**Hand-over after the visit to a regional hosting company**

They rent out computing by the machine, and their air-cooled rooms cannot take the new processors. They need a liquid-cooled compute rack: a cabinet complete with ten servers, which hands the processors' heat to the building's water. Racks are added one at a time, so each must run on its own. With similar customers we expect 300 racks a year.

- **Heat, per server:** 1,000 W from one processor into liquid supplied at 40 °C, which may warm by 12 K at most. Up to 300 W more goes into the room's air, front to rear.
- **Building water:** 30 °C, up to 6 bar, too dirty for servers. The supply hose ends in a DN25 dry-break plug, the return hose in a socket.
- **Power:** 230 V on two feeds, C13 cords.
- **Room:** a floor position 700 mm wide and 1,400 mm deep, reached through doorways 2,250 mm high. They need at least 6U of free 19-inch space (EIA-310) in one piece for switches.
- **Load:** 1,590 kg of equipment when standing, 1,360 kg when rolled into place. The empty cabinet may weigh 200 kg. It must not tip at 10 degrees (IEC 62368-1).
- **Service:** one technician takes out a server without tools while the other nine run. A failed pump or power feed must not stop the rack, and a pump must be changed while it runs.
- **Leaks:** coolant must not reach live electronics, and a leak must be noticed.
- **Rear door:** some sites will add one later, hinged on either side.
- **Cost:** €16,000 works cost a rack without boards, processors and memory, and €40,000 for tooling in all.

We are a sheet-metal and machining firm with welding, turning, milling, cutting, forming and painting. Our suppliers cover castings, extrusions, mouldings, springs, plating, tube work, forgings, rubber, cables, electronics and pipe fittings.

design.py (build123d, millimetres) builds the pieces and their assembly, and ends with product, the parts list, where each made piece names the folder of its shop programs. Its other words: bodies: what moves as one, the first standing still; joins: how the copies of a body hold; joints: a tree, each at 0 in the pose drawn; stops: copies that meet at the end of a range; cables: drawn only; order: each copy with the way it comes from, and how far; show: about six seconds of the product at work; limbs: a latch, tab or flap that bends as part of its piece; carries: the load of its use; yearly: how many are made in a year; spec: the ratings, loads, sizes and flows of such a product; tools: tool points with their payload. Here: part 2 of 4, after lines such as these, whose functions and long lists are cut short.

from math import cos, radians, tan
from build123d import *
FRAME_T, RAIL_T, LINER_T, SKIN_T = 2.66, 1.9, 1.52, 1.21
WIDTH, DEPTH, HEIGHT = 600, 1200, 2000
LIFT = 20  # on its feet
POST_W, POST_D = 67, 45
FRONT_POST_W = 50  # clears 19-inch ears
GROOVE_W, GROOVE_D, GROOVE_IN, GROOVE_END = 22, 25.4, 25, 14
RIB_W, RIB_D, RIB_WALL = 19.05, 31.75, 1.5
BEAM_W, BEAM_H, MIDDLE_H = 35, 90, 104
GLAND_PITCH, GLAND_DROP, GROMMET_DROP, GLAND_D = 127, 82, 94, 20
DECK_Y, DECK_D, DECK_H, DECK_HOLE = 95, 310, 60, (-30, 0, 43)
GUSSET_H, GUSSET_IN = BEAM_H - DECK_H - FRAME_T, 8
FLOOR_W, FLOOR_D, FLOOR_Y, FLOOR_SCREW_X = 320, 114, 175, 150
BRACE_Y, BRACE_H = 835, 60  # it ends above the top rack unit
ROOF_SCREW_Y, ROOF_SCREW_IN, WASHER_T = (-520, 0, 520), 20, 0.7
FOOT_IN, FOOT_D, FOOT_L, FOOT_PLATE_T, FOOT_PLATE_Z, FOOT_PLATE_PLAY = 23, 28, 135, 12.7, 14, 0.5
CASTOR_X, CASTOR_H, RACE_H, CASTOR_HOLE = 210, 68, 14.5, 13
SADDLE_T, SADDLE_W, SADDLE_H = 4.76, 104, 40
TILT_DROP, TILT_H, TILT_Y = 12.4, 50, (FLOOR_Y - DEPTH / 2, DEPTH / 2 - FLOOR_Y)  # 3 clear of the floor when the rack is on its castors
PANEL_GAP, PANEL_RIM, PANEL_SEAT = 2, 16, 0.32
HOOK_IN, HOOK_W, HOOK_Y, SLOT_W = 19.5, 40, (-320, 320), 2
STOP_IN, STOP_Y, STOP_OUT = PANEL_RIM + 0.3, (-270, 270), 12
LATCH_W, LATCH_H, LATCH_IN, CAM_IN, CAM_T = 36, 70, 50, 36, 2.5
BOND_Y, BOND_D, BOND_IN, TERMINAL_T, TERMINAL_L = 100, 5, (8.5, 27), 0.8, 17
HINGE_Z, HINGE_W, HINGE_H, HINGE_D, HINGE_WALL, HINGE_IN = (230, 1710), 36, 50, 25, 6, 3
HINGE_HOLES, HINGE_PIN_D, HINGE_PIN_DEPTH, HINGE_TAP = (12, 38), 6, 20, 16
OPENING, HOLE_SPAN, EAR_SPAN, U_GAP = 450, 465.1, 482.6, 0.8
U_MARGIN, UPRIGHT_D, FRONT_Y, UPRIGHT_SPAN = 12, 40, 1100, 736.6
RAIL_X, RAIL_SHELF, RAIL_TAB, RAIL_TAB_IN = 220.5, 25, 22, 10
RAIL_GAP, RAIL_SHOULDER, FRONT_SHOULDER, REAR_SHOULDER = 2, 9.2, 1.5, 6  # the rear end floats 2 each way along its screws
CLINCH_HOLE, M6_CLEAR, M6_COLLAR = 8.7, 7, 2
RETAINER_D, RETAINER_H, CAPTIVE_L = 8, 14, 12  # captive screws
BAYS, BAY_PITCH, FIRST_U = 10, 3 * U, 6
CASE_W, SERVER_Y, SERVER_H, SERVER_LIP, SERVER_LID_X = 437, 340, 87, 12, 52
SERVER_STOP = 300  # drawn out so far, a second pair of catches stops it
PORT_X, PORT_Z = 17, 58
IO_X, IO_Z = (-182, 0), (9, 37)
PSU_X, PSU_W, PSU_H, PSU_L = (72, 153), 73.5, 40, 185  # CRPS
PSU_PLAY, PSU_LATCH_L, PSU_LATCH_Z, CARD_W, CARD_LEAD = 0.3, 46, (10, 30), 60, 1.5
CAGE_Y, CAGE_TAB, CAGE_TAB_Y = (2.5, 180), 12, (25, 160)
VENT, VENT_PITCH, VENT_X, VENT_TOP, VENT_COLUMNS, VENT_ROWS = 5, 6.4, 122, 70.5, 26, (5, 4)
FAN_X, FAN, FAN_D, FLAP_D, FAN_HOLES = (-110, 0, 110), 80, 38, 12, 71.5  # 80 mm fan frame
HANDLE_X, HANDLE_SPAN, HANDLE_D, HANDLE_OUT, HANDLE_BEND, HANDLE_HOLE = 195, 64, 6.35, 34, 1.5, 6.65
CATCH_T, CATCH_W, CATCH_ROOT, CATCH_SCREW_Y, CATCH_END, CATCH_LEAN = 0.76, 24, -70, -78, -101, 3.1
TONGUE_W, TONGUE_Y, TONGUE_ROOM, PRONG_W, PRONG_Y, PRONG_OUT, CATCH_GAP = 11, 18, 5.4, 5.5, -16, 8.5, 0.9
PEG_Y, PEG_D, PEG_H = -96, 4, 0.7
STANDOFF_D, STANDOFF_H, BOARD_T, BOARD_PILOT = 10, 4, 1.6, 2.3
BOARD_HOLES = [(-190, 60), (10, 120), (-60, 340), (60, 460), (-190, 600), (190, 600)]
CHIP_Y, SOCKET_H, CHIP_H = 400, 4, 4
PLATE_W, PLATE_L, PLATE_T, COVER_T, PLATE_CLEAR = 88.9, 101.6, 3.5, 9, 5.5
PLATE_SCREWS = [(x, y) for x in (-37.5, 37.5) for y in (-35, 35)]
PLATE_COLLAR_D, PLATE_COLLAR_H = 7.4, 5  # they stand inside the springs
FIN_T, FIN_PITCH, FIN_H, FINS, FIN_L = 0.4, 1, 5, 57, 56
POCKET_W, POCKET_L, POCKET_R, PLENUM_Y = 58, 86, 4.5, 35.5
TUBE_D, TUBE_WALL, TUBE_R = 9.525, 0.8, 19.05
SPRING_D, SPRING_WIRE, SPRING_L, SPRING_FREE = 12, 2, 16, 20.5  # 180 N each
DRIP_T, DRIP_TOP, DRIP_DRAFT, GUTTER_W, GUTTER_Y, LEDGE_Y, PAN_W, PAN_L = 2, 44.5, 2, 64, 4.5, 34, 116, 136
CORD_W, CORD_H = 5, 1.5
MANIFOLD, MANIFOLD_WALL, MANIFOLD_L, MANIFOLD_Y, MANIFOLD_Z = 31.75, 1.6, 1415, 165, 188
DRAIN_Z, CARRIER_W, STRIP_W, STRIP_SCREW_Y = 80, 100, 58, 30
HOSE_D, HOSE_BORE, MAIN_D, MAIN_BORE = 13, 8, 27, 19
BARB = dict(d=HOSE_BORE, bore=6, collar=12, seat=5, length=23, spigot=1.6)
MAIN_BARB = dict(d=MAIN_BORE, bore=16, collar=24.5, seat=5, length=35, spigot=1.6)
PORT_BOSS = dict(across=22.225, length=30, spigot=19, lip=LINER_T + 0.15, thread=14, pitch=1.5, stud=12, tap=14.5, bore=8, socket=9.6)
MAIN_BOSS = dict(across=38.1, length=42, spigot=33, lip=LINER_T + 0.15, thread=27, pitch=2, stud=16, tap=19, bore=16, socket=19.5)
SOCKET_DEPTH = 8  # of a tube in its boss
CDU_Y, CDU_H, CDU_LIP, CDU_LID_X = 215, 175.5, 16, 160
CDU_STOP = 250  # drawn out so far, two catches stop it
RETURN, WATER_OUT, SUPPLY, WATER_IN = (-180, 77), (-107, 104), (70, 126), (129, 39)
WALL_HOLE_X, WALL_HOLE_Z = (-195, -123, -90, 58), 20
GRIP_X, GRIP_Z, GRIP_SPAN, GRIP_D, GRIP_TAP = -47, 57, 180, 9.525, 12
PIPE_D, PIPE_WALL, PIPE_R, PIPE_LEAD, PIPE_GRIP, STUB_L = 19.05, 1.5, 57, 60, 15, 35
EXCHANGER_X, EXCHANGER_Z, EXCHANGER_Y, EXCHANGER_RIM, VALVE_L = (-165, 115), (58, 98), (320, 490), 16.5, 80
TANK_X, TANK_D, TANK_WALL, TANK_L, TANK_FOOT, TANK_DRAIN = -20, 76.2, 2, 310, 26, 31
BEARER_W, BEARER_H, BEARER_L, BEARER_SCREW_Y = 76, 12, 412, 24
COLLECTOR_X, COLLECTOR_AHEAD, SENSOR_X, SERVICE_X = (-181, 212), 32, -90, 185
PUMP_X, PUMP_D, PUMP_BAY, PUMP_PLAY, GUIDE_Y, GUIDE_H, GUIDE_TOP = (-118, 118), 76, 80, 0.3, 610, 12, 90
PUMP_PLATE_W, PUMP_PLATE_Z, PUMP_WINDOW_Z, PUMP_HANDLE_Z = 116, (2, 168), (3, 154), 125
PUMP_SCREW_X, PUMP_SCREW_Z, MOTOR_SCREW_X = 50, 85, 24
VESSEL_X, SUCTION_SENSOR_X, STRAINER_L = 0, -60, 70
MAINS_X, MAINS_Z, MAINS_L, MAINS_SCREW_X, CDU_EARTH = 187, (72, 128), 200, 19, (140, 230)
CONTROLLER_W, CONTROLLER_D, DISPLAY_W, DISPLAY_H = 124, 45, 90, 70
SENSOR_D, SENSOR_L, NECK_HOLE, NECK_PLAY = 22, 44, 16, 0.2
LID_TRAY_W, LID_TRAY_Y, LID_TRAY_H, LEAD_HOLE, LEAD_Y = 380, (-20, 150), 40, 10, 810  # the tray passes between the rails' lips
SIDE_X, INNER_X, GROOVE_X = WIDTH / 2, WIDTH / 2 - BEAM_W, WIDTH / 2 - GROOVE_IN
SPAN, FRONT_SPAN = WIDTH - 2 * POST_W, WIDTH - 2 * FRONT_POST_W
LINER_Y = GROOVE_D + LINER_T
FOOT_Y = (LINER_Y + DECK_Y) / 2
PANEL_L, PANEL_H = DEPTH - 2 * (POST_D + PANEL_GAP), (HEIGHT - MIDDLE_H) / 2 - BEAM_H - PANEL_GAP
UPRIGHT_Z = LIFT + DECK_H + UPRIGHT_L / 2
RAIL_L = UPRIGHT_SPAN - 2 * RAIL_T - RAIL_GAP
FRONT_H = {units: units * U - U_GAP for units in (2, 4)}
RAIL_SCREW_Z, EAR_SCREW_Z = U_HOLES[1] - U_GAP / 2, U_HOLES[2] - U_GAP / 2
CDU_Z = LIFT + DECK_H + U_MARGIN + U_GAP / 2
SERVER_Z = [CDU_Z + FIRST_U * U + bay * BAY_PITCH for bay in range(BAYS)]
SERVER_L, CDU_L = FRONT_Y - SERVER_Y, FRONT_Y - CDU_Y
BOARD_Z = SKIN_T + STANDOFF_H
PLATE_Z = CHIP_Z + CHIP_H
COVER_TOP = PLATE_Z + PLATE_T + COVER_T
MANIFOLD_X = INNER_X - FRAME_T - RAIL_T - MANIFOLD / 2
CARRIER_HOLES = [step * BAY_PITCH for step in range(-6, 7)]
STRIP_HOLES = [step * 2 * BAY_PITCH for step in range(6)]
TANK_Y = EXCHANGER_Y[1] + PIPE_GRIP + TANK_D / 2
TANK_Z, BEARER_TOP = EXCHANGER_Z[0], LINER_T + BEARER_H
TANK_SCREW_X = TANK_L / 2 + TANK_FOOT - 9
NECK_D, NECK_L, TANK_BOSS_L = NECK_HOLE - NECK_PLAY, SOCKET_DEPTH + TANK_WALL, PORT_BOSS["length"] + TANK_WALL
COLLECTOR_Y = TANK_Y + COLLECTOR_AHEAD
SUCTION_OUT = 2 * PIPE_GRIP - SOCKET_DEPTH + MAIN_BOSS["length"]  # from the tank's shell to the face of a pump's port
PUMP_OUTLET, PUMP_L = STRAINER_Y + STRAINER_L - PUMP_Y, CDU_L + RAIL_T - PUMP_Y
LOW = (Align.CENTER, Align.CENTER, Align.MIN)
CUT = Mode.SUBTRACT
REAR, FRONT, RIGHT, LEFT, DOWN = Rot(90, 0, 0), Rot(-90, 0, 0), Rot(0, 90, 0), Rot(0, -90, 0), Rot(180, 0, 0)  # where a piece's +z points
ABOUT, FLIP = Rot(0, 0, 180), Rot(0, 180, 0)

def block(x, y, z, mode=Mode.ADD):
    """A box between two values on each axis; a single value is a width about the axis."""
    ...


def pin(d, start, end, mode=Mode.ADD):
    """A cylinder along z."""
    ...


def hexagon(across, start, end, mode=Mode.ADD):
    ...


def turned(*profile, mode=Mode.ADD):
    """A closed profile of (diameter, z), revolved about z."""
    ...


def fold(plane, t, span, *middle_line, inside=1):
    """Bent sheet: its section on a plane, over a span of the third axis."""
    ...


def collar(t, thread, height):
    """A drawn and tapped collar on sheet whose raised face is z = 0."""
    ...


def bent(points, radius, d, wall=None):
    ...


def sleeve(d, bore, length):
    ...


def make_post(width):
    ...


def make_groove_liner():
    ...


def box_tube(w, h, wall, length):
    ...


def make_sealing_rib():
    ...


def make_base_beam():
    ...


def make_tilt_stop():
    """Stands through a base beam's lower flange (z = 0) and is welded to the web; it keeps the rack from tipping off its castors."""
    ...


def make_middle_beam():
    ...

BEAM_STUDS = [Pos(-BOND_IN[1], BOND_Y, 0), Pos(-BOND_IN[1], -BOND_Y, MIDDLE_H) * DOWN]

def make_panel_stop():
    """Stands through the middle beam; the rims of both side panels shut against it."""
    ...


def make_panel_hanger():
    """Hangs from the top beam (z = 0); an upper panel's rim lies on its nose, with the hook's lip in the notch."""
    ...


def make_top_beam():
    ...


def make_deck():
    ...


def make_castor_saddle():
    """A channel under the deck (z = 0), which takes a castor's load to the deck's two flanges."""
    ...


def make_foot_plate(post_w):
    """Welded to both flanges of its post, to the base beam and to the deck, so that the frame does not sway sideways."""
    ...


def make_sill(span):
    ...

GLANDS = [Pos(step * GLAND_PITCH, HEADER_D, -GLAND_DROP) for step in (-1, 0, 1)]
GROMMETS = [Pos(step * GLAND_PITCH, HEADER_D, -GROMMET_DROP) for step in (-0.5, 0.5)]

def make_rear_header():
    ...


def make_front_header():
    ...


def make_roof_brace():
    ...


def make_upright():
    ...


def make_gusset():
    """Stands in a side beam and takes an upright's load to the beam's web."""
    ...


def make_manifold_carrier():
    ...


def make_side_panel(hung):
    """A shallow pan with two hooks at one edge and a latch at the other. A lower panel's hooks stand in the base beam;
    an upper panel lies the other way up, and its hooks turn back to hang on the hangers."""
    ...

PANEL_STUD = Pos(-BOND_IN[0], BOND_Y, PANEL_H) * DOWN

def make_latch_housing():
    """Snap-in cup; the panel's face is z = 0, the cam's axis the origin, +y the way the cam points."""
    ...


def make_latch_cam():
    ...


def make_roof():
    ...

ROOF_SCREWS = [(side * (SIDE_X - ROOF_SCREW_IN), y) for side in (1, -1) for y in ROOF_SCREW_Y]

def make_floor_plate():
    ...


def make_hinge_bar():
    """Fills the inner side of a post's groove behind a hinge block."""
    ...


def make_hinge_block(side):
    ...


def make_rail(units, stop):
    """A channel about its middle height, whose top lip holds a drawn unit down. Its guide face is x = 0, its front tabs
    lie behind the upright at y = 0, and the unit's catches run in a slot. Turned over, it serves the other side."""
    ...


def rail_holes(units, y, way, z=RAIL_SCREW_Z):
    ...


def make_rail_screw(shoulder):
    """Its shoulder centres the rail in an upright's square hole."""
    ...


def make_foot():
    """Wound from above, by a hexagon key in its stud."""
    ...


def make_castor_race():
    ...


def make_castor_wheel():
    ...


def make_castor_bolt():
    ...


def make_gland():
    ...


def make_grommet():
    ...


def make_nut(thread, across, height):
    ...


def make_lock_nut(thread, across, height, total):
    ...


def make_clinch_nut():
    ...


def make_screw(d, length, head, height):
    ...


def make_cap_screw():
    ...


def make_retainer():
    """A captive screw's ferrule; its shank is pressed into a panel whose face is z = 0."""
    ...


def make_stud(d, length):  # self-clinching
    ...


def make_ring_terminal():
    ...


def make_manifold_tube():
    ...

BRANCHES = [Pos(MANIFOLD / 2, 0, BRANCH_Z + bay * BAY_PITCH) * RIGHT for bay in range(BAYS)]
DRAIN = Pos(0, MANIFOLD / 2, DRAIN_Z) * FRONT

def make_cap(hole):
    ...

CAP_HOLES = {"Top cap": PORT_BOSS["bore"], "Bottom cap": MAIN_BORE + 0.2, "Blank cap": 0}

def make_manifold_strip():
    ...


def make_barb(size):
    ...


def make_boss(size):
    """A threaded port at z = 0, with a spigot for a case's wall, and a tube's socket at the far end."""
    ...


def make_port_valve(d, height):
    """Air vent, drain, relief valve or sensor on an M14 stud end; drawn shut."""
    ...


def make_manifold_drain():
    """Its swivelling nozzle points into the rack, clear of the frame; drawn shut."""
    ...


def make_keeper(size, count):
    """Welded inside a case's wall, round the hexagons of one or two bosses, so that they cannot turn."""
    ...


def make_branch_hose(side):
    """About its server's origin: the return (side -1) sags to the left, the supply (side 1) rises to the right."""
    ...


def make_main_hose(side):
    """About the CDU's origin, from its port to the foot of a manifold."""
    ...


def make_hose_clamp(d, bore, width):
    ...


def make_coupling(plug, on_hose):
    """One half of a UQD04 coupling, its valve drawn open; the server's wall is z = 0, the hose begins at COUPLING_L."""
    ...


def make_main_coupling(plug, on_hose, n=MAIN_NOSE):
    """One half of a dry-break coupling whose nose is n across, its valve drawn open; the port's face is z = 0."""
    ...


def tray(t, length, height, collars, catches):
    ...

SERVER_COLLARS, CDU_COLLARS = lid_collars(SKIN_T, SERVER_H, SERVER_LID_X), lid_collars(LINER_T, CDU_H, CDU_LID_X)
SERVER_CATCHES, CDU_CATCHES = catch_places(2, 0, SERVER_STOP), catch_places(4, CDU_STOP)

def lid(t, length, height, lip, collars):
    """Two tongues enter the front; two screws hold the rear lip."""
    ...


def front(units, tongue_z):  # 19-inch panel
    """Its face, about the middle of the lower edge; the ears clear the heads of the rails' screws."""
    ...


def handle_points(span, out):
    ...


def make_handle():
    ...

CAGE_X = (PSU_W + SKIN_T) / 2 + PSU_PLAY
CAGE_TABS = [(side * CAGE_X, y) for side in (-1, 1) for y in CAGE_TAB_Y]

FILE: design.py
def make_supply_cage():
    """Guides a supply to its connector. Only one side is notched for the latch, so a supply that is upside down stops short."""
    t, x, top = SKIN_T, CAGE_X, BOARD_Z + PSU_H + PSU_PLAY + SKIN_T / 2
    with BuildPart() as cage:
        fold(Plane.XZ, t, CAGE_Y, (-x, t), (-x, top), (x, top), (x, t))
        with Locations(CAGE_TABS):
            block(t, CAGE_TAB, (0, t))
        with Locations((x, 0, BOARD_Z)):
            block(t, (0, PSU_LATCH_L + 2), (PSU_LATCH_Z[0] - 1, PSU_LATCH_Z[1] + 1), CUT)
    return cage.part


def make_server_lid():
    return lid(SKIN_T, SERVER_L, SERVER_H, SERVER_LIP, SERVER_COLLARS)

def make_server_front():
    with BuildPart() as part:
        with BuildSketch(Plane.XZ):
            add(front(2, SERVER_H - SERVER_LIP))
            with Locations([(screw.position.X, screw.position.Z) for screw in FAN_SCREWS]):
                Circle(2.6, mode=CUT)
            with Locations((0, FRONT_H[2] / 2)), GridLocations(CASE_W + TONGUE_ROOM, 0, 2, 1):
                Rectangle(TONGUE_ROOM, TONGUE_W + 1.6, mode=CUT)
            with Locations([(x, SERVER_H / 2) for x in FAN_X]), GridLocations(7, 7, 11, 9):
                Rectangle(VENT, VENT, mode=CUT)
        extrude(amount=-RAIL_T)
    return part.part


FANS = [Pos(x, 0, SERVER_H / 2) for x in FAN_X]
FAN_SCREWS = [fan * Pos(corner * FAN_HOLES / 2, 0, corner * FAN_HOLES / 2) for fan in FANS for corner in (-1, 1)]


def make_catch():
    """A leaf on a unit's side (x = 0). Two prongs spring out behind the upright (y = 0); a thumb presses the tongue
    between them until the leaf lies on the side, which keeps it from being overbent."""
    t, inner = CATCH_T, CATCH_W / 2 - PRONG_W
    root = (t / 2, CATCH_END), (t / 2, CATCH_ROOT)
    tongue, fork = ((t / 2 + (y - CATCH_ROOT) * tan(radians(CATCH_LEAN)), y) for y in (TONGUE_Y, PRONG_Y))
    with BuildPart() as catch:
        fold(Plane.XY, t, 2 * inner, *root, tongue, inside=4)
        for side in (-1, 1):
            fold(Plane.XY, t, (side * inner, side * CATCH_W / 2), *root, fork, (PRONG_OUT, -RAIL_T - CATCH_GAP), inside=4)
            with Locations(Pos(*fork) * Rot(0, 0, -CATCH_LEAN)):
                block(2 * t, (-3, 2 * TONGUE_Y - PRONG_Y), (side * TONGUE_W / 2, side * inner), CUT)
        with Locations(Pos(0, CATCH_SCREW_Y, 0) * RIGHT):
            pin(3.4, 0, t, CUT)
        with Locations(Pos(0, PEG_Y, 0) * RIGHT):
            pin(PEG_D + 0.2, 0, t, CUT)
    return catch.part


def make_fan():
    """The flaps at its outlet, drawn open, fall shut when it stops."""
    with BuildPart() as fan:
        block(FAN, FAN, (0, FAN_D + FLAP_D))
        pin(FAN - 4, 0, FAN_D, CUT)
        block(FAN - 3, FAN - 3, (FAN_D, FAN_D + FLAP_D), CUT)
        pin(34, 0, FAN_D)
        with PolarLocations(0, 2, 45, 180):
            block(FAN - 3, 3, (FAN_D - 3, FAN_D))
        with GridLocations(0, FLAP_D, 1, 5):
            block(FAN - 3, 0.5, (FAN_D + 1, FAN_D + FLAP_D))
        with GridLocations(FAN_HOLES, FAN_HOLES, 2, 2):
            pin(4.3, 0, FAN_D, CUT)
    return fan.part


def make_mainboard():
    """Top face at z = 0, with memory, the processor's socket and studs, and the rear connectors."""
    z = BOARD_Z + BOARD_T
    with BuildPart() as board:
        block((-205, 25), (3, 620), (-BOARD_T, 0))
        block(410, (PSU_L + 2, 620), (-BOARD_T, 0))
        block((IO_X[0] - 2, IO_X[1] + 2), (3, 28), (0, IO_Z[1] + 2 - z))
        block((-94, -2), (3, 24), (15 - z, 31 - z), CUT)
        with Locations((0, CHIP_Y)):
            block(64, 78, (0, SOCKET_H + 1.5))
            block(58.1, 72.1, (SOCKET_H, SOCKET_H + 1.5), CUT)
            with Locations(PLATE_SCREWS):
                pin(8, 0, SOCKET_H + CHIP_H - 1)
                pin(4, -BOARD_T, SOCKET_H + CHIP_H, CUT)
            with GridLocations(190, 0, 2, 1), GridLocations(12, 0, 4, 1):
                block(4, 133.35, (0, 32))
        with Locations(BOARD_HOLES):
            Hole(1.7)
    return board.part


def make_supply_connector():
    """Stands on the mainboard and takes a supply's card edge, through a funnel."""
    with BuildPart() as connector:
        block(66, (2, 16), (0, 12))
        block(CARD_W + 0.4, (2, 12), (6.9, 8.5), CUT)
        with BuildSketch(Pos(0, 2, 7.7) * FRONT):
            Rectangle(CARD_W + 0.4 + 2 * CARD_LEAD, BOARD_T + 2 * CARD_LEAD)
        extrude(amount=CARD_LEAD, taper=45, mode=CUT)
    return connector.part


def make_network_ports():
    with BuildPart() as ports:
        block(92, (-2.5, 21), 16)
        with GridLocations(15, 0, 6, 1):
            block(11.9, (-2.5, 12), (-2.5, 4.5), CUT)
            block(6.2, (-2.5, 12), (-5, -2.5), CUT)
    return ports.part


def make_processor():
    with BuildPart() as chip:
        block(58, 72, (0, CHIP_H))
    return chip.part


def mains_inlet():
    """IEC 60320 C14 in a face at y = 0; the earth pin makes first."""
    block(16.3, (0, 17), 24.25, CUT)
    block((0, 4), (2, 17), 2)
    with Locations((0, 0, -7), (0, 0, 7)):
        block((-4, 0), (5, 17), 2)


def make_power_supply():
    """CRPS module: fan and C14 inlet in its face, a sprung latch at its side, a card edge at its far end."""
    x = PSU_W / 2
    with BuildPart() as supply:
        block(PSU_W, (0, PSU_L), (0, PSU_H))
        block(CARD_W, (PSU_L, PSU_L + 11), (8.5, 10.1))
        with Locations(Pos(-16, 0, PSU_H / 2) * FRONT):
            pin(36, 0, 6, CUT)
            pin(16, 0, 6)
            with PolarLocations(0, 2, 45, 180):
                block(37, 2, (0, 6))
        with Locations((19, 0, PSU_H / 2)):
            mains_inlet()
        block((x, x + 2.2), (PSU_LATCH_L - 6, PSU_LATCH_L), PSU_LATCH_Z)
        block((x + 1.7, x + 2.2), (-14, PSU_LATCH_L), PSU_LATCH_Z)
        block((x + 2.2, x + 3.05), (SKIN_T, SKIN_T + 6), PSU_LATCH_Z)
    return supply.part


def make_cold_plate_base():
    with BuildPart() as base:
        block(PLATE_W, PLATE_L, (0, PLATE_T))
        with Locations((0, 0, PLATE_T)), GridLocations(FIN_PITCH, 0, FINS, 1):
            Box(FIN_T, FIN_L, FIN_H, align=LOW)
        with Locations(PLATE_SCREWS):
            Hole(PLATE_CLEAR / 2)
    return base.part


def make_cold_plate_cover():
    with BuildPart() as cover:
        block(PLATE_W, PLATE_L, (0, COVER_T))
        with BuildSketch():
            RectangleRounded(POCKET_W, POCKET_L, POCKET_R)
        extrude(amount=FIN_H, mode=CUT)
        with Locations(COVER_PORTS):
            Hole(PORT_BOSS["socket"] / 2)
        with Locations(PLATE_SCREWS):  # collars keep coolant on the cover out of the screws' holes
            pin(PLATE_COLLAR_D, COVER_T, COVER_T + PLATE_COLLAR_H)
        with Locations(PLATE_SCREWS):
            Hole(PLATE_CLEAR / 2)
    return cover.part


COVER_PORTS = [(side * PORT_X, side * PLENUM_Y) for side in (-1, 1)]


def tube_points(side):
    x, y = side * PORT_X, CHIP_Y + side * PLENUM_Y
    return [(x, PORT_BOSS["length"] - SOCKET_DEPTH, PORT_Z), (x, y, PORT_Z), (x, y, PLATE_Z + PLATE_T + FIN_H)]


def make_coolant_tube(side):
    return bent(tube_points(side), TUBE_R, TUBE_D, TUBE_WALL)


def basin(wall):
    """The drip tray's outside, or the room within a wall: a gutter that steps over the rear connectors, and a pan."""
    floor, ledge, knee = PLATE_Z - DRIP_T + wall, IO_Z[1] + 2 + wall, LEDGE_Y + wall * tan(radians(22.5))
    with BuildPart() as part:
        for y, width, length in (((GUTTER_Y + CHIP_Y) / 2, GUTTER_W, CHIP_Y - GUTTER_Y), (CHIP_Y, PAN_W, PAN_L)):
            with BuildSketch(Pos(0, y, DRIP_TOP) * DOWN):
                Rectangle(width - 2 * wall, length - 2 * wall)
            extrude(amount=DRIP_TOP - floor, taper=DRIP_DRAFT)
        with BuildSketch(Plane.YZ):
            Polygon((0, 0), (knee + ledge, 0), (knee, ledge), (0, ledge), align=None)
        extrude(amount=GUTTER_W, both=True, mode=CUT)
        fillet(part.edges() - part.edges().group_by(Axis.Z)[-1], 1.5 * DRIP_T - wall)
    return part.part


def make_drip_tray():
    """Lies under every joint of the server's loop, and is sealed to the cold plate's underside round the processor."""
    with BuildPart() as part:
        add(basin(0))
        add(basin(DRIP_T), mode=CUT)
        with BuildSketch(Pos(0, CHIP_Y, PLATE_Z)):
            RectangleRounded(62, 84, 2)
            with Locations(PLATE_SCREWS):
                SlotOverall(18, 9, rotation=90)
        extrude(amount=-DRIP_T, mode=CUT)
    return part.part


def make_leak_cord(points):
    with BuildPart() as cord:
        with BuildSketch():
            with BuildLine():
                FilletPolyline(*points, radius=8)
            trace(line_width=CORD_W)
        extrude(amount=CORD_H, dir=(0, 0, 1))
    return cord.part


CORD_X, CORD_Y = PLATE_W / 2 + CORD_W, (CHIP_Y - PLATE_L / 2 - 7, CHIP_Y + PLATE_L / 2 + 7)
SERVER_CORD = [(0, 66), (0, CORD_Y[0]), (-CORD_X, CORD_Y[0]), (-CORD_X, CORD_Y[1]), (CORD_X, CORD_Y[1]), (CORD_X, CORD_Y[0]), (12, CORD_Y[0])]


def make_plate_spring():
    return sleeve(SPRING_D, SPRING_D - 2 * SPRING_WIRE, SPRING_L)


SHOULDER_L = SPRING_L + COVER_T + PLATE_T + 1


def make_shoulder_screw():
    with BuildPart() as screw:
        turned((0, -SHOULDER_L - 6), (4, -SHOULDER_L - 6), (4, -SHOULDER_L), (5.2, -SHOULDER_L), (5.2, 0), (SPRING_D + 1, 0), (SPRING_D + 1, 4), (0, 4))
    return screw.part


# CDU

CDU_PORTS = [Pos(x, 0, z) * REAR for x, z in (RETURN, WATER_OUT, SUPPLY, WATER_IN)]
SERVICE_Z = TANK_Z - TANK_DRAIN
SERVICE_PORTS = [Pos(SERVICE_X + side * PORT_X, 0, SERVICE_Z) * REAR for side in (-1, 1)]  # drain and relief
GRIP_SCREWS = [(GRIP_X + end * GRIP_SPAN / 2, GRIP_Z) for end in (-1, 1)]

MAINS_SCREWS = [(MAINS_X + side * MAINS_SCREW_X, z) for z in MAINS_Z for side in (-1, 1)]
BEARER_Y = (sum(EXCHANGER_Y) / 2, TANK_Y)
BEARER_SCREWS = [Pos(TANK_X + x * TANK_SCREW_X, y * BEARER_SCREW_Y, BEARER_TOP) for x in (-1, 1) for y in (-1, 1)]
BEARER_COLLARS = [place * DOWN * Pos(0, 0, RAIL_T) for place in BEARER_SCREWS]
CONTROLLER_SCREWS = [(side * (CONTROLLER_W / 2 - 8), CDU_H / 2) for side in (-1, 1)]
PUMP_SCREWS = [Pos(side * PUMP_SCREW_X, 0, PUMP_SCREW_Z) * FRONT for side in (-1, 1)]
MOTOR_SCREWS = [Pos(side * MOTOR_SCREW_X, 0, TANK_Z) * FRONT for side in (-1, 1)]
AISLE_X, AISLE_Y = BEARER_L / 2 + CORD_W, (150, sum(BEARER_Y) / 2, TANK_Y + BEARER_W / 2 + 14)
CDU_CORD = [(-AISLE_X, AISLE_Y[0]), (AISLE_X, AISLE_Y[0]), (AISLE_X, AISLE_Y[1]), (-AISLE_X, AISLE_Y[1]), (-AISLE_X, AISLE_Y[2]), (0, AISLE_Y[2]), (0, 810)]

def make_cdu_tray():
    t = LINER_T
    with BuildPart() as part:
        add(tray(t, CDU_L, CDU_H, CDU_COLLARS, CDU_CATCHES))
        with Locations(CDU_PORTS):
            pin(MAIN_BOSS["spigot"] + 0.4, -t, 0, CUT)
        with Locations(SERVICE_PORTS):
            pin(PORT_BOSS["spigot"] + 0.3, -t, 0, CUT)
        with Locations([Pos(x, 0, z) * FRONT for x, z in GRIP_SCREWS + MAINS_SCREWS]):
            pin(5.5, 0, t, CUT)
        with Locations([(MAINS_X, 0, z) for z in MAINS_Z]):  # mains inlets
            block(26, (0, t), 34, CUT)
        with Locations([Pos(x, 0, WALL_HOLE_Z) * FRONT for x in WALL_HOLE_X]):
            pin(M6_CLEAR, 0, t, CUT)
        with Locations(CDU_EARTH):
            pin(BOND_D, 0, t, CUT)
    return part.part


def make_bearer():
    """Welded across the CDU's floor, from rail to rail; the exchanger or the tank is screwed down on it."""
    t, y, top = RAIL_T, (BEARER_W - RAIL_T) / 2, BEARER_TOP - RAIL_T / 2
    with BuildPart() as bearer:
        fold(Plane.YZ, t, BEARER_L, (-y, LINER_T), (-y, top), (y, top), (y, LINER_T))
        with Locations(BEARER_COLLARS):
            collar(t, 6, M6_COLLAR)
    return bearer.part


def make_pump_guide():
    """Its walls rise to the CDU's front, and take the thrust of a pump's couplings from there to the floor."""
    t, x = LINER_T, (PUMP_BAY + LINER_T) / 2
    with BuildPart() as guide:
        fold(Plane.XZ, t, (GUIDE_Y, CDU_L), (-x, GUIDE_TOP), (-x, t / 2), (x, t / 2), (x, GUIDE_TOP))
        with BuildSketch(Plane.YZ):
            Polygon((GUIDE_Y, GUIDE_H), (CDU_L - CONTROLLER_D, GUIDE_TOP), (GUIDE_Y, GUIDE_TOP), align=None)
        extrude(amount=PUMP_BAY, both=True, mode=CUT)
    return guide.part


def make_cdu_lid():
    with BuildPart() as part:
        add(lid(LINER_T, CDU_L, CDU_H, CDU_LIP, CDU_COLLARS))
        with Locations((-PORT_X, LEAD_Y, CDU_H)):  # for the sleeved lead of the lid tray's cord
            pin(LEAD_HOLE, -SKIN_T, 0, CUT)
    return part.part


def lid_basin(wall):
    """The lid tray's outside, or the room within a wall."""
    near, far = LID_TRAY_Y
    with BuildPart() as part:
        block(LID_TRAY_W - 2 * wall, (near + wall, far - wall), (wall, LID_TRAY_H))
        fillet(part.edges() - part.edges().group_by(Axis.Z)[-1], 2 * SKIN_T - wall)
    return part.part


def make_lid_tray():
    """Folded, with welded corners; it lies on the CDU's lid, under the servers' hose couplings."""
    with BuildPart() as part:
        add(lid_basin(0))
        add(lid_basin(SKIN_T), mode=CUT)
    return part.part


LID_CORD = [(-PORT_X, 130), (-PORT_X, 10), (PORT_X, 10), (PORT_X, 130)]  # right under the couplings


def make_cdu_front():
    with BuildPart() as part:
        with BuildSketch(Plane.XZ):
            add(front(4, CDU_H - CDU_LIP))
        extrude(amount=-RAIL_T)
        with Locations((0, 0, CDU_H / 2)):
            block(DISPLAY_W, (0, RAIL_T), DISPLAY_H, CUT)
        with Locations([Pos(x, 0, z) * FRONT for x, z in CONTROLLER_SCREWS]):
            pin(5.5, 0, RAIL_T, CUT)
        with Locations([(x, 0) for x in PUMP_X]):
            block(PUMP_BAY, (0, RAIL_T), PUMP_WINDOW_Z, CUT)
            with Locations(PUMP_SCREWS):
                pin(CLINCH_HOLE, 0, RAIL_T, CUT)
    return part.part


def make_pump_plate():
    """The face of a pump module; its two captive screws draw the couplings home."""
    with BuildPart() as plate:
        block(PUMP_PLATE_W, (0, RAIL_T), PUMP_PLATE_Z)
        fillet(plate.edges().filter_by(Axis.Y), 3)
        handle = [Pos(0, 0, PUMP_HANDLE_Z + end * HANDLE_SPAN / 2) * FRONT for end in (-1, 1)]
        for places, d in ((PUMP_SCREWS, RETAINER_D), (MOTOR_SCREWS, 5.5), (handle, HANDLE_HOLE), (Pos(0, 0, TANK_Z) * FRONT, 14)):
            with Locations(places):
                pin(d, 0, RAIL_T, CUT)
    return plate.part


def make_cdu_grip():
    with BuildPart() as grip:
        add(bent(handle_points(GRIP_SPAN, HANDLE_OUT), HANDLE_BEND * GRIP_D, GRIP_D))
        with Locations(GRIP_ENDS):
            pin(5, -GRIP_TAP, 0, CUT)
            pin(4.2, -GRIP_TAP - 2, 0, CUT)
    return grip.part


GRIP_ENDS = [Pos(end * GRIP_SPAN / 2, 0) * DOWN for end in (-1, 1)]


def pipe_points(port, inlet, y, angle=30):
    """From a port's boss to a socket whose mouth is at y, with one offset on the way."""
    start, end = Vector(port[0], MAIN_BOSS["length"] - SOCKET_DEPTH, port[1]), Vector(inlet[0], y + PIPE_GRIP, inlet[1])
    offset = Vector(end.X - start.X, 0, end.Z - start.Z)
    knee = start + (0, PIPE_LEAD, 0)
    return [start, knee, knee + offset + (0, offset.length / tan(radians(angle)), 0), end]


PIPES = {"Return pipe": pipe_points(RETURN, (EXCHANGER_X[0], EXCHANGER_Z[0]), EXCHANGER_Y[0], 20),
         "Water outlet pipe": pipe_points(WATER_OUT, (EXCHANGER_X[0], EXCHANGER_Z[1]), EXCHANGER_Y[0]),
         "Water inlet pipe": pipe_points(WATER_IN, (EXCHANGER_X[1], EXCHANGER_Z[1]), EXCHANGER_Y[0] - VALVE_L)}
SUPPLY_PIPE_Y = MAIN_BOSS["length"] - SOCKET_DEPTH
SUPPLY_PIPE_L = round(COLLECTOR_Y - MANIFOLD / 2 + 3 - SUPPLY_PIPE_Y)
DRAIN_X, RELIEF_X, SERVICE_Y = SERVICE_X - PORT_X, SERVICE_X + PORT_X, PORT_BOSS["length"] - SOCKET_DEPTH
SERVICE_TUBES = {  # from the tank's floor and from the pumps' discharge, out through the rear wall
    "Drain tube": [(DRAIN_X, SERVICE_Y, SERVICE_Z), (DRAIN_X, TANK_Y, SERVICE_Z), (TANK_X + TANK_L / 2 - 1, TANK_Y, SERVICE_Z)],
    "Relief tube": [(RELIEF_X, SERVICE_Y, SERVICE_Z), (RELIEF_X, COLLECTOR_Y, SERVICE_Z), (RELIEF_X, COLLECTOR_Y, SUPPLY[1] - MANIFOLD / 2 + 3)]}


def make_pipe(name):
    return bent(PIPES[name], PIPE_R, PIPE_D, PIPE_WALL)


def make_service_tube(name):
    return bent(SERVICE_TUBES[name], TUBE_R, TUBE_D, TUBE_WALL)


def make_straight_pipe(length):
    return sleeve(PIPE_D, PIPE_D - 2 * PIPE_WALL, length)


def pipe_socket(length=20, play=0):
    """A socket whose mouth is z = 0; it leads on toward +z. It is pressed onto its pipe, or brazed if it has play."""
    pin(26, 0, length)
    pin(PIPE_D + play, 0, PIPE_GRIP, CUT)


def make_exchanger():
    (left, right), (low, high), (near, far) = EXCHANGER_X, EXCHANGER_Z, EXCHANGER_Y
    middle = (near + far) / 2
    ports = [Pos(x, near, z) * FRONT for x, z in ((left, low), (left, high), (right, high))] + [Pos(right, far, low) * REAR]
    with BuildPart() as exchanger:
        with BuildSketch(Plane.XZ.offset(-near - 20)):
            with Locations(((left + right) / 2, (low + high) / 2)):
                RectangleRounded(right - left + 2 * EXCHANGER_RIM, high - low + 2 * EXCHANGER_RIM, EXCHANGER_RIM)
        extrude(amount=near - far + 40)
        with Locations((TANK_X, middle, BEARER_TOP)):
            block(TANK_L + 2 * TANK_FOOT, BEARER_W, (0, FRAME_T))
            with GridLocations(TANK_L - 60, 0, 2, 1):
                block(6, BEARER_W, (0, low - EXCHANGER_RIM - BEARER_TOP))
        with Locations((0, middle)), Locations(BEARER_SCREWS):
            pin(M6_CLEAR, 0, FRAME_T, CUT)
        for port, play in zip(ports, (0.1, 0.1, 0, 0.1)):
            with Locations(port):
                pipe_socket(play=play)
                pin(16, 0, middle - near, CUT)
        with Locations([(0, middle, z) for z in EXCHANGER_Z]):
            block((left - 10, right + 10), 100, 22, CUT)
    return exchanger.part


def make_control_valve():
    with BuildPart() as valve:
        pipe_socket(VALVE_L)
        pin(PIPE_D, VALVE_L, VALVE_L + PIPE_GRIP)
        block(34, 34, (24, 58))
        block((-85, -17), 34, (16, 66))
        Hole(8)
    return valve.part


def make_strainer():
    """On a pump's outlet; it is cleaned with its module drawn, while the other pump runs."""
    d, stud = MAIN_BOSS["thread"], MAIN_BOSS["stud"]
    with BuildPart() as strainer:
        hexagon(36, 0, 18)
        pin(44, 18, STRAINER_L)
        pin(d, STRAINER_L, STRAINER_L + stud)
        pin(d, 0, MAIN_BOSS["tap"], CUT)
        Hole(8)
    return strainer.part


def make_expansion_vessel():
    with BuildPart() as vessel:
        pipe_socket()
        turned((0, 20), (50, 20), (76, 34), (76, 156), (50, 170), (0, 170))
    return vessel.part


PUMP_PORTS = [Pos(0, 0, TANK_Z) * FRONT, Pos(0, PUMP_OUTLET, SUPPLY[1]) * FRONT]


def make_pump():
    """Canned centrifugal pump: the inlet's face is y = 0, both ports look to the rear, and the foot slides in a guide."""
    volute, floor = PUMP_OUTLET + 22, 2 * LINER_T
    with BuildPart() as casing:
        turned((0, 0), (36, 0), (36, volute - 20), (PUMP_D, volute - 20), (PUMP_D, volute + 20), (68, volute + 20), (68, PUMP_L), (13, PUMP_L),
               (13, PUMP_L + 10), (0, PUMP_L + 10))
    with BuildPart() as pump:
        block(PUMP_BAY - 2 * PUMP_PLAY, (0, PUMP_L), (floor, GUIDE_H))
        chamfer(pump.edges().filter_by(Axis.Y).group_by(Axis.Z)[0] + pump.edges().filter_by(Axis.Z).group_by(Axis.Y)[0], 2)
        block(24, (volute, PUMP_L), (GUIDE_H, TANK_Z))
        add(PUMP_PORTS[0] * casing.part)
        with Locations(PUMP_PORTS[1]):
            pin(36, 0, 40)
        with Locations((0, volute + 4)):
            pin(26, TANK_Z, SUPPLY[1])
            pin(16, TANK_Z, SUPPLY[1], CUT)
        with Locations(PUMP_PORTS[0]):
            pin(56, volute - 12, volute + 12, CUT)
        with Locations(PUMP_PORTS):
            pin(16, 0, 35, CUT)
            pin(MAIN_BOSS["thread"], 0, MAIN_BOSS["stud"] + 1, CUT)
        with Locations(PUMP_PORTS[0]):
            pin(16, 0, volute, CUT)
        with Locations((0, PUMP_L)), Locations(MOTOR_SCREWS):
            pin(5, -12, 0, CUT)
    return pump.part


TANK_PORTS = [Pos(EXCHANGER_X[1], -TANK_D / 2, 0) * REAR] + [Pos(x, TANK_D / 2, 0) * FRONT for x in (*PUMP_X, VESSEL_X)]
TANK_CROWN, SUCTION_PORT = Pos(TANK_X, 0, TANK_D / 2), Pos(SUCTION_SENSOR_X, TANK_D / 2, 0) * FRONT
DISCHARGES = [Pos(x, MANIFOLD / 2, 0) * FRONT for x in PUMP_X]
SENSOR_PORT = Pos(SENSOR_X, -MANIFOLD / 2, 0) * REAR
COLLECTOR_HOLES = [(DISCHARGES, MAIN_BOSS["bore"]), ([Pos(SUPPLY[0], -MANIFOLD / 2, 0) * REAR], PIPE_D), ([SENSOR_PORT], PORT_BOSS["bore"]),
                   ([Pos(RELIEF_X, 0, -MANIFOLD / 2) * DOWN], PORT_BOSS["socket"])]


def make_tank_shell():
    with BuildPart() as shell:
        add(Pos(TANK_X - TANK_L / 2, 0, 0) * RIGHT * sleeve(TANK_D, TANK_D - 2 * TANK_WALL, TANK_L))
        with Locations(TANK_PORTS):
            pin(PIPE_D, -6, 0, CUT)
        with Locations(TANK_CROWN, SUCTION_PORT):
            pin(NECK_HOLE, -6, 0, CUT)
    return shell.part


def make_tank_boss():
    """A port boss with a round neck in place of its socket; the neck is let into the tank's curved shell and welded all round."""
    shoulder = NECK_L - TANK_BOSS_L
    with BuildPart() as boss:
        add(make_boss(PORT_BOSS))
        split(bisect_by=Plane.XY.offset(shoulder))
        pin(NECK_D, -TANK_BOSS_L, shoulder)
        pin(PORT_BOSS["bore"], -TANK_BOSS_L, shoulder, CUT)
    return boss.part


def make_tank_end(drained):
    """Closes the shell, stands on a bearer and carries the collector."""
    t, floor = FRAME_T, BEARER_TOP - TANK_Z
    with BuildPart() as end:
        fold(Plane.XZ, t, TANK_D + 8, (t / 2, SUPPLY[1] - MANIFOLD / 2 - TANK_Z), (t / 2, floor + t / 2), (TANK_FOOT, floor + t / 2))
        with Locations((TANK_SCREW_X - TANK_L / 2, 0, floor)), GridLocations(0, 2 * BEARER_SCREW_Y, 1, 2):
            pin(M6_CLEAR, 0, t, CUT)
        if drained:
            with Locations(Pos(0, 0, -TANK_DRAIN) * RIGHT):
                pin(PORT_BOSS["socket"], 0, t, CUT)
    return end.part


def make_collector():
    with BuildPart() as tube:
        add(Pos(COLLECTOR_X[0], 0, 0) * RIGHT * box_tube(MANIFOLD, MANIFOLD, MANIFOLD_WALL, COLLECTOR_X[1] - COLLECTOR_X[0]))
        for places, d in COLLECTOR_HOLES:
            with Locations(places):
                pin(d, -MANIFOLD_WALL, 0, CUT)
    return tube.part


def make_cdu_supply():  # C14 inlet
    with BuildPart() as supply:
        block(50, (0, MAINS_L), 54)
        mains_inlet()
        with Locations(FRONT), GridLocations(2 * MAINS_SCREW_X, 0, 2, 1):
            pin(5, 0, 12, CUT)
    return supply.part


def make_controller():
    with BuildPart() as controller:
        block(CONTROLLER_W, (-CONTROLLER_D, 0), 100)
        block(DISPLAY_W - 1, (0, RAIL_T), DISPLAY_H - 1)
        with Locations([Pos(x, 0, 0) * REAR for x, z in CONTROLLER_SCREWS]):
            pin(5, 0, 12, CUT)
    return controller.part


# Places
BASE, TOP, CENTRE = Pos(0, DEPTH / 2, LIFT), Pos(0, DEPTH / 2, LIFT + HEIGHT), Pos(0, DEPTH / 2, LIFT + HEIGHT / 2)
HALVES = [Rot(0, 0, 0), ABOUT]  # right or rear, then left or front
QUARTERS = [Rot(0, 0, 0), FLIP, DOWN, ABOUT]  # rear right, rear left, front right, front left
CORNERS = [(1, -1), (-1, -1), (1, 1), (-1, 1)]
SIDES = [half * Pos(SIDE_X, 0, 0) for half in HALVES]
ENDS = [half * Pos(0, -DEPTH / 2, 0) for half in HALVES]
BAY_MIDDLE = FRONT_Y - UPRIGHT_SPAN / 2
GUSSETS = [Pos(0, BAY_MIDDLE + y * (UPRIGHT_SPAN / 2 - GUSSET_IN), LIFT + z) * HALVES[x < 0] * Pos(INNER_X, 0, 0) for x, y in CORNERS
           for z in (DECK_H, (HEIGHT + MIDDLE_H) / 2 - FRAME_T - GUSSET_H, HEIGHT - BEAM_H + FRAME_T)]
PANELS = [CENTRE * side * turn * Pos(0, 0, BEAM_H + PANEL_SEAT - HEIGHT / 2) for side in SIDES for turn in (Rot(0, 0, 0), DOWN)]  # lower, then upper
LATCHES = [panel * Pos(0, 0, PANEL_H - CAM_IN) * RIGHT * Rot(0, 0, 90) for panel in PANELS]
MIDDLES = [CENTRE * side * Pos(0, 0, -MIDDLE_H / 2) for side in SIDES]
STUDS = [panel * PANEL_STUD for panel in PANELS] + [middle * stud for middle in MIDDLES for stud in BEAM_STUDS]
CDU = Pos(0, CDU_Y, CDU_Z)
STUDS += [CDU * Pos(*CDU_EARTH)]
TERMINALS = [stud * Pos(0, 0, t) for stud, t in zip(STUDS, [SKIN_T] * 4 + [FRAME_T] * 4 + [LINER_T])]
HINGES = {side: [Pos(side * GROOVE_X, 0, LIFT + z) for z in HINGE_Z] for side in (1, -1)}
FEET = [Pos(x * (SIDE_X - FOOT_IN), DEPTH / 2 + y * (DEPTH / 2 - FOOT_Y), 0) for x, y in CORNERS]
FOOT_PLATES = [foot * Pos(0, 0, LIFT + FOOT_PLATE_Z) * HALVES[x < 0] for foot, (x, y) in zip(FEET, CORNERS)]
SADDLES = [BASE * end * Pos(side * CASTOR_X, DECK_Y, DECK_H - FRAME_T) for end in ENDS for side in (-1, 1)]
CASTORS = [saddle * Pos(0, FLOOR_Y - DECK_Y, -SADDLE_T) for saddle in SADDLES]
FLOORS = [BASE * end * Pos(0, FLOOR_Y, DECK_H) for end in ENDS]
FLOOR_SCREWS = [floor * Pos(side * FLOOR_SCREW_X, 0, 0) for floor in FLOORS for side in (-1, 1)]
EARTH = Pos(0, BRACE_Y + FRAME_T, LIFT + HEIGHT - BRACE_H / 2) * REAR
SERVERS = [Pos(0, SERVER_Y, z) for z in SERVER_Z]
FRONTS = [Pos(0, FRONT_Y, z) for z in (CDU_Z, *SERVER_Z)]
RAILS = {units: [front * Pos(0, -RAIL_T, FRONT_H[units] / 2) * turn * Pos(RAIL_X, 0, 0) for front in fronts for turn in QUARTERS[:2]]
         for units, fronts in ((2, FRONTS[1:]), (4, FRONTS[:1]))}
HANDLES = {units: [Pos(side * HANDLE_X, 0, FRONT_H[units] / 2) * FRONT * Rot(0, 0, 90) for side in (-1, 1)] for units in (2, 4)}
EARS = [Pos(side * HOLE_SPAN / 2, RAIL_T, EAR_SCREW_Z) * FRONT for side in (-1, 1)]

MANIFOLDS = [Pos(-MANIFOLD_X, MANIFOLD_Y, LIFT + MANIFOLD_Z), Pos(MANIFOLD_X, MANIFOLD_Y, LIFT + MANIFOLD_Z + BAY_PITCH) * ABOUT]
STRIPS = [Pos(side * (MANIFOLD_X + (MANIFOLD + RAIL_T) / 2), MANIFOLD_Y, UPRIGHT_Z + z) for side, z in zip((-1, 1), CARRIER_HOLES)]
STRIP_SCREWS = [strip * Pos(0, STRIP_SCREW_Y, z) * way for strip, way in zip(STRIPS, (RIGHT, LEFT)) for z in STRIP_HOLES]
MANIFOLD_FEET = [manifold * Pos(0, 0, -FRAME_T) * DOWN for manifold in MANIFOLDS]
ON_BOSS = Pos(0, 0, PORT_BOSS["length"])
VENTS = [manifold * Pos(0, 0, MANIFOLD_L + FRAME_T) * ON_BOSS for manifold in MANIFOLDS]
DRAINS = [manifold * DRAIN * ON_BOSS for manifold in MANIFOLDS]
TANK, COLLECTOR = CDU * Pos(0, TANK_Y, TANK_Z), CDU * Pos(0, COLLECTOR_Y, SUPPLY[1])

TANK_ENDS = [TANK * Pos(TANK_X, 0, 0) * half * Pos(TANK_L / 2, 0, 0) for half in HALVES]
COLLECTOR_ENDS = [COLLECTOR * Pos(x, 0, 0) * way for x, way in zip(COLLECTOR_X, (LEFT, RIGHT))]
TANK_VENT, SENSOR, SUCTION_SENSOR = TANK * TANK_CROWN * ON_BOSS, COLLECTOR * SENSOR_PORT * ON_BOSS, TANK * SUCTION_PORT * ON_BOSS
PUMP_BOSSES = [boss for suction, discharge in zip(TANK_PORTS[1:], DISCHARGES)
               for boss in (TANK * suction * Pos(0, 0, SUCTION_OUT), COLLECTOR * discharge * Pos(0, 0, MAIN_BOSS["length"]))]
PUMP_PLATES = [FRONTS[0] * Pos(x, RAIL_T, 0) for x in PUMP_X]
CAPTIVES = [FRONTS[0] * ear for ear in EARS] + [plate * Pos(0, RAIL_T, 0) * screw for plate in PUMP_PLATES for screw in PUMP_SCREWS]
KEYED = Rot(0, 0, 30)  # a boss's flats stand upright, as in its keeper
OUTLET, INLET = (Pos(side * PORT_X, 0, PORT_Z) * REAR for side in (-1, 1))
PLATE_POSTS = [Pos(x, CHIP_Y + y, COVER_TOP) for x, y in PLATE_SCREWS]


def outside(collars, grip):
    """The screws of tapped collars, their heads on the far side of what they grip."""
    return [place * DOWN * Pos(0, 0, grip) for place in collars]


def put(piece, *levels):
    """A copy of the piece at each place of the first list, combined with each of the next."""
    places = [Location()]
    for level in levels:
        places = [place * inner for place in places for inner in (level if isinstance(level, list) else [level])]
    return [place * piece for place in places]


if __name__ == "__main__":
    cover_screw, lid_screw, retainer = make_screw(5, 10, 9.5, 2.75), make_screw(3, 6, 5.6, 2.4), make_retainer()
    short_screw, button_screw, clinch_nut = make_screw(6, 10, 12, 4.6), make_screw(6, 10, 10.5, 3.3), make_clinch_nut()
    port_boss, port_keeper, catch, cdu_front = make_boss(PORT_BOSS), make_keeper(PORT_BOSS, 2), make_catch(), FRONTS[0]
    front_screw, rear_screw, handle = make_rail_screw(FRONT_SHOULDER), make_rail_screw(REAR_SHOULDER), make_handle()
    assembly = Compound(children=[
        *put(make_deck(), BASE, ENDS, Pos(0, DECK_Y, 0)),  # Deck
        *put(make_base_beam(), BASE, SIDES),  # Base beam
        *put(make_tilt_stop(), BASE, SIDES, [Pos(0, y, 0) for y in TILT_Y]),  # Tilt stop
        *put(make_castor_saddle(), SADDLES),  # Castor saddle
        *put(make_foot_plate(POST_W), FOOT_PLATES[:2]),  # Foot plate
        *put(make_foot_plate(FRONT_POST_W), FOOT_PLATES[2:]),  # Front foot plate
        *put(make_post(POST_W), CENTRE, QUARTERS[:2], Pos(SIDE_X, -DEPTH / 2, 0)),  # Rear post
        *put(make_post(FRONT_POST_W), CENTRE, QUARTERS[2:], Pos(SIDE_X, -DEPTH / 2, 0)),  # Front post
        *put(make_groove_liner(), CENTRE, [ENDS[y > 0] * Pos(-x * y * GROOVE_X, 0, 0) for x, y in CORNERS]),  # Groove liner
        *put(make_sealing_rib(), [Pos(side * (SPAN + RIB_W) / 2, -RIB_D / 2, LIFT) for side in (1, -1)]),  # Sealing rib
        *put(make_middle_beam(), MIDDLES),  # Middle beam
        *put(make_top_beam(), TOP, SIDES, Pos(0, 0, -BEAM_H)),  # Top beam
        *put(make_panel_stop(), MIDDLES, [Pos(0, y, 0) for y in STOP_Y]),  # Panel stop
        *put(make_panel_hanger(), TOP, SIDES, [Pos(0, y, -BEAM_H) for y in HOOK_Y]),  # Panel hanger
        BASE * ENDS[0] * make_sill(SPAN),  # Rear sill-1
        BASE * ENDS[1] * make_sill(FRONT_SPAN),  # Front sill-1
        TOP * ENDS[0] * make_rear_header(),  # Rear header-1
        TOP * ENDS[1] * make_front_header(),  # Front header-1
        Pos(0, BRACE_Y, LIFT + HEIGHT) * make_roof_brace(),  # Roof brace-1
        *put(make_gusset(), GUSSETS),  # Gusset
        *put(make_upright(), Pos(0, BAY_MIDDLE, UPRIGHT_Z), QUARTERS, Pos(INNER_X, -UPRIGHT_SPAN / 2, 0)),  # Upright
        *put(make_manifold_carrier(), Pos(0, MANIFOLD_Y, UPRIGHT_Z), QUARTERS[:2], Pos(INNER_X, 0, 0)),  # Manifold carrier
        *put(make_foot(), FEET),  # Levelling foot
        *put(make_castor_race(), CASTORS),  # Castor race
        *put(make_castor_wheel(), CASTORS),  # Castor wheel
        *put(make_castor_bolt(), CASTORS, Pos(0, 0, SADDLE_T + FRAME_T)),  # Castor bolt
        *put(make_floor_plate(), FLOORS),  # Floor plate
        *put(make_roof(), TOP),  # Roof
        *put(clinch_nut, FLOOR_SCREWS, DOWN * Pos(0, 0, FRAME_T)),  # Floor nut
        *put(button_screw, FLOOR_SCREWS, Pos(0, 0, SKIN_T)),  # Floor screw
        *put(clinch_nut, TOP, [Pos(x, y, -FRAME_T) for x, y in ROOF_SCREWS], DOWN),  # Roof nut
        *put(sleeve(11, 6.4, WASHER_T), TOP, [Pos(x, y, LINER_T) for x, y in ROOF_SCREWS]),  # Roof washer
        *put(button_screw, TOP, [Pos(x, y, LINER_T + WASHER_T) for x, y in ROOF_SCREWS]),  # Roof screw
        *put(make_side_panel(False), PANELS[::2]),  # Side panel
        *put(make_side_panel(True), PANELS[1::2]),  # Upper panel
        *put(make_stud(BOND_D, 12), STUDS),  # Bonding stud
        *put(make_ring_terminal(), TERMINALS),  # Ring terminal
        *put(make_lock_nut(BOND_D, 8, 4.7, 6.2), TERMINALS, Pos(0, 0, TERMINAL_T)),  # Bonding nut
        *put(make_latch_housing(), LATCHES),  # Latch housing
        *put(make_latch_cam(), LATCHES),  # Latch cam
        *put(make_hinge_bar(), HINGES[1] + [place * ABOUT * Pos(0, -GROOVE_D, 0) for place in HINGES[-1]], Pos(0, GROOVE_D / 2, 0)),  # Hinge bar
        *put(make_hinge_block(1), HINGES[1]),  # Right hinge block
        *put(make_hinge_block(-1), HINGES[-1]),  # Left hinge block
        *put(make_cap_screw(), HINGES[1] + HINGES[-1], [Pos(0, LINER_Y, z) * FRONT for z in HINGE_HOLES]),  # Hinge screw
        *put(make_gland(), TOP * ENDS[0], GLANDS, REAR),  # Cable gland
        *put(make_nut(GLAND_D, 24, 4), TOP * ENDS[0], GLANDS, Pos(0, RAIL_T, 0) * FRONT),  # Gland nut
        *put(make_grommet(), TOP * ENDS[0], GROMMETS, REAR),  # Grommet
        EARTH * make_stud(6, 16),  # Earth stud-1
        EARTH * Pos(0, 0, FRAME_T) * make_nut(6, 10, 5.2),  # Earth nut-1
        *put(make_rail(2, SERVER_STOP), RAILS[2]),  # Rail
        *put(make_rail(4, CDU_STOP), RAILS[4]),  # CDU rail
        *[screw for units in RAILS for screw in put(front_screw, RAILS[units], rail_holes(units, RAIL_T, FRONT))],  # Rail screw
        *[screw for units in RAILS for screw in put(rear_screw, RAILS[units], rail_holes(units, -RAIL_L - REAR_SHOULDER, REAR))],  # Rear rail screw

        *put(make_manifold_tube(), MANIFOLDS),  # Manifold tube
        *put(make_cap(CAP_HOLES["Top cap"]), MANIFOLDS, Pos(0, 0, MANIFOLD_L)),  # Top cap
        *put(make_cap(CAP_HOLES["Bottom cap"]), MANIFOLDS, DOWN),  # Bottom cap
        *put(make_manifold_strip(), STRIPS),  # Manifold strip
        *put(clinch_nut, STRIP_SCREWS, DOWN * Pos(0, 0, RAIL_T / 2 + FRAME_T)),  # Manifold nut
        *put(short_screw, STRIP_SCREWS, Pos(0, 0, RAIL_T / 2)),  # Manifold screw
        *put(make_barb(BARB), MANIFOLDS, BRANCHES),  # Branch barb
        *put(make_barb(MAIN_BARB), MANIFOLD_FEET),  # Main barb
        *put(make_port_valve(28, 44), [*VENTS, TANK_VENT]),  # Air vent
        *put(make_manifold_drain(), DRAINS),  # Manifold drain
        *put(make_branch_hose(-1), SERVERS),  # Red hose
        *put(make_branch_hose(1), SERVERS),  # Blue hose
        *put(make_hose_clamp(HOSE_D, HOSE_BORE, 6), MANIFOLDS, BRANCHES, Pos(0, 0, BARB["seat"] + 2)),  # Hose clamp
        *put(make_coupling(True, True), SERVERS, OUTLET),  # Hose plug
        *put(make_coupling(False, True), SERVERS, INLET),  # Hose socket
        CDU * make_main_hose(-1),  # Red main hose-1
        CDU * make_main_hose(1),  # Blue main hose-1
        *put(make_hose_clamp(MAIN_D, MAIN_BORE, 7), MANIFOLD_FEET, Pos(0, 0, MAIN_BARB["seat"] + 3)),  # Main clamp
        CDU * CDU_PORTS[0] * make_main_coupling(True, True),  # Return plug-1
        CDU * CDU_PORTS[2] * make_main_coupling(False, True),  # Main socket-1

        CDU * make_cdu_tray(),  # CDU tray-1
        cdu_front * make_cdu_front(),  # CDU front-1
        *put(handle, cdu_front, HANDLES[4]),  # CDU handle
        *put(make_bearer(), CDU, [Pos(0, y, 0) for y in BEARER_Y]),  # Bearer
        *put(make_pump_guide(), CDU, [Pos(x, 0, LINER_T) for x in PUMP_X]),  # Pump guide
        *put(make_keeper(MAIN_BOSS, 1), CDU, CDU_PORTS, Pos(0, 0, -LINER_T - FRAME_T)),  # Main keeper
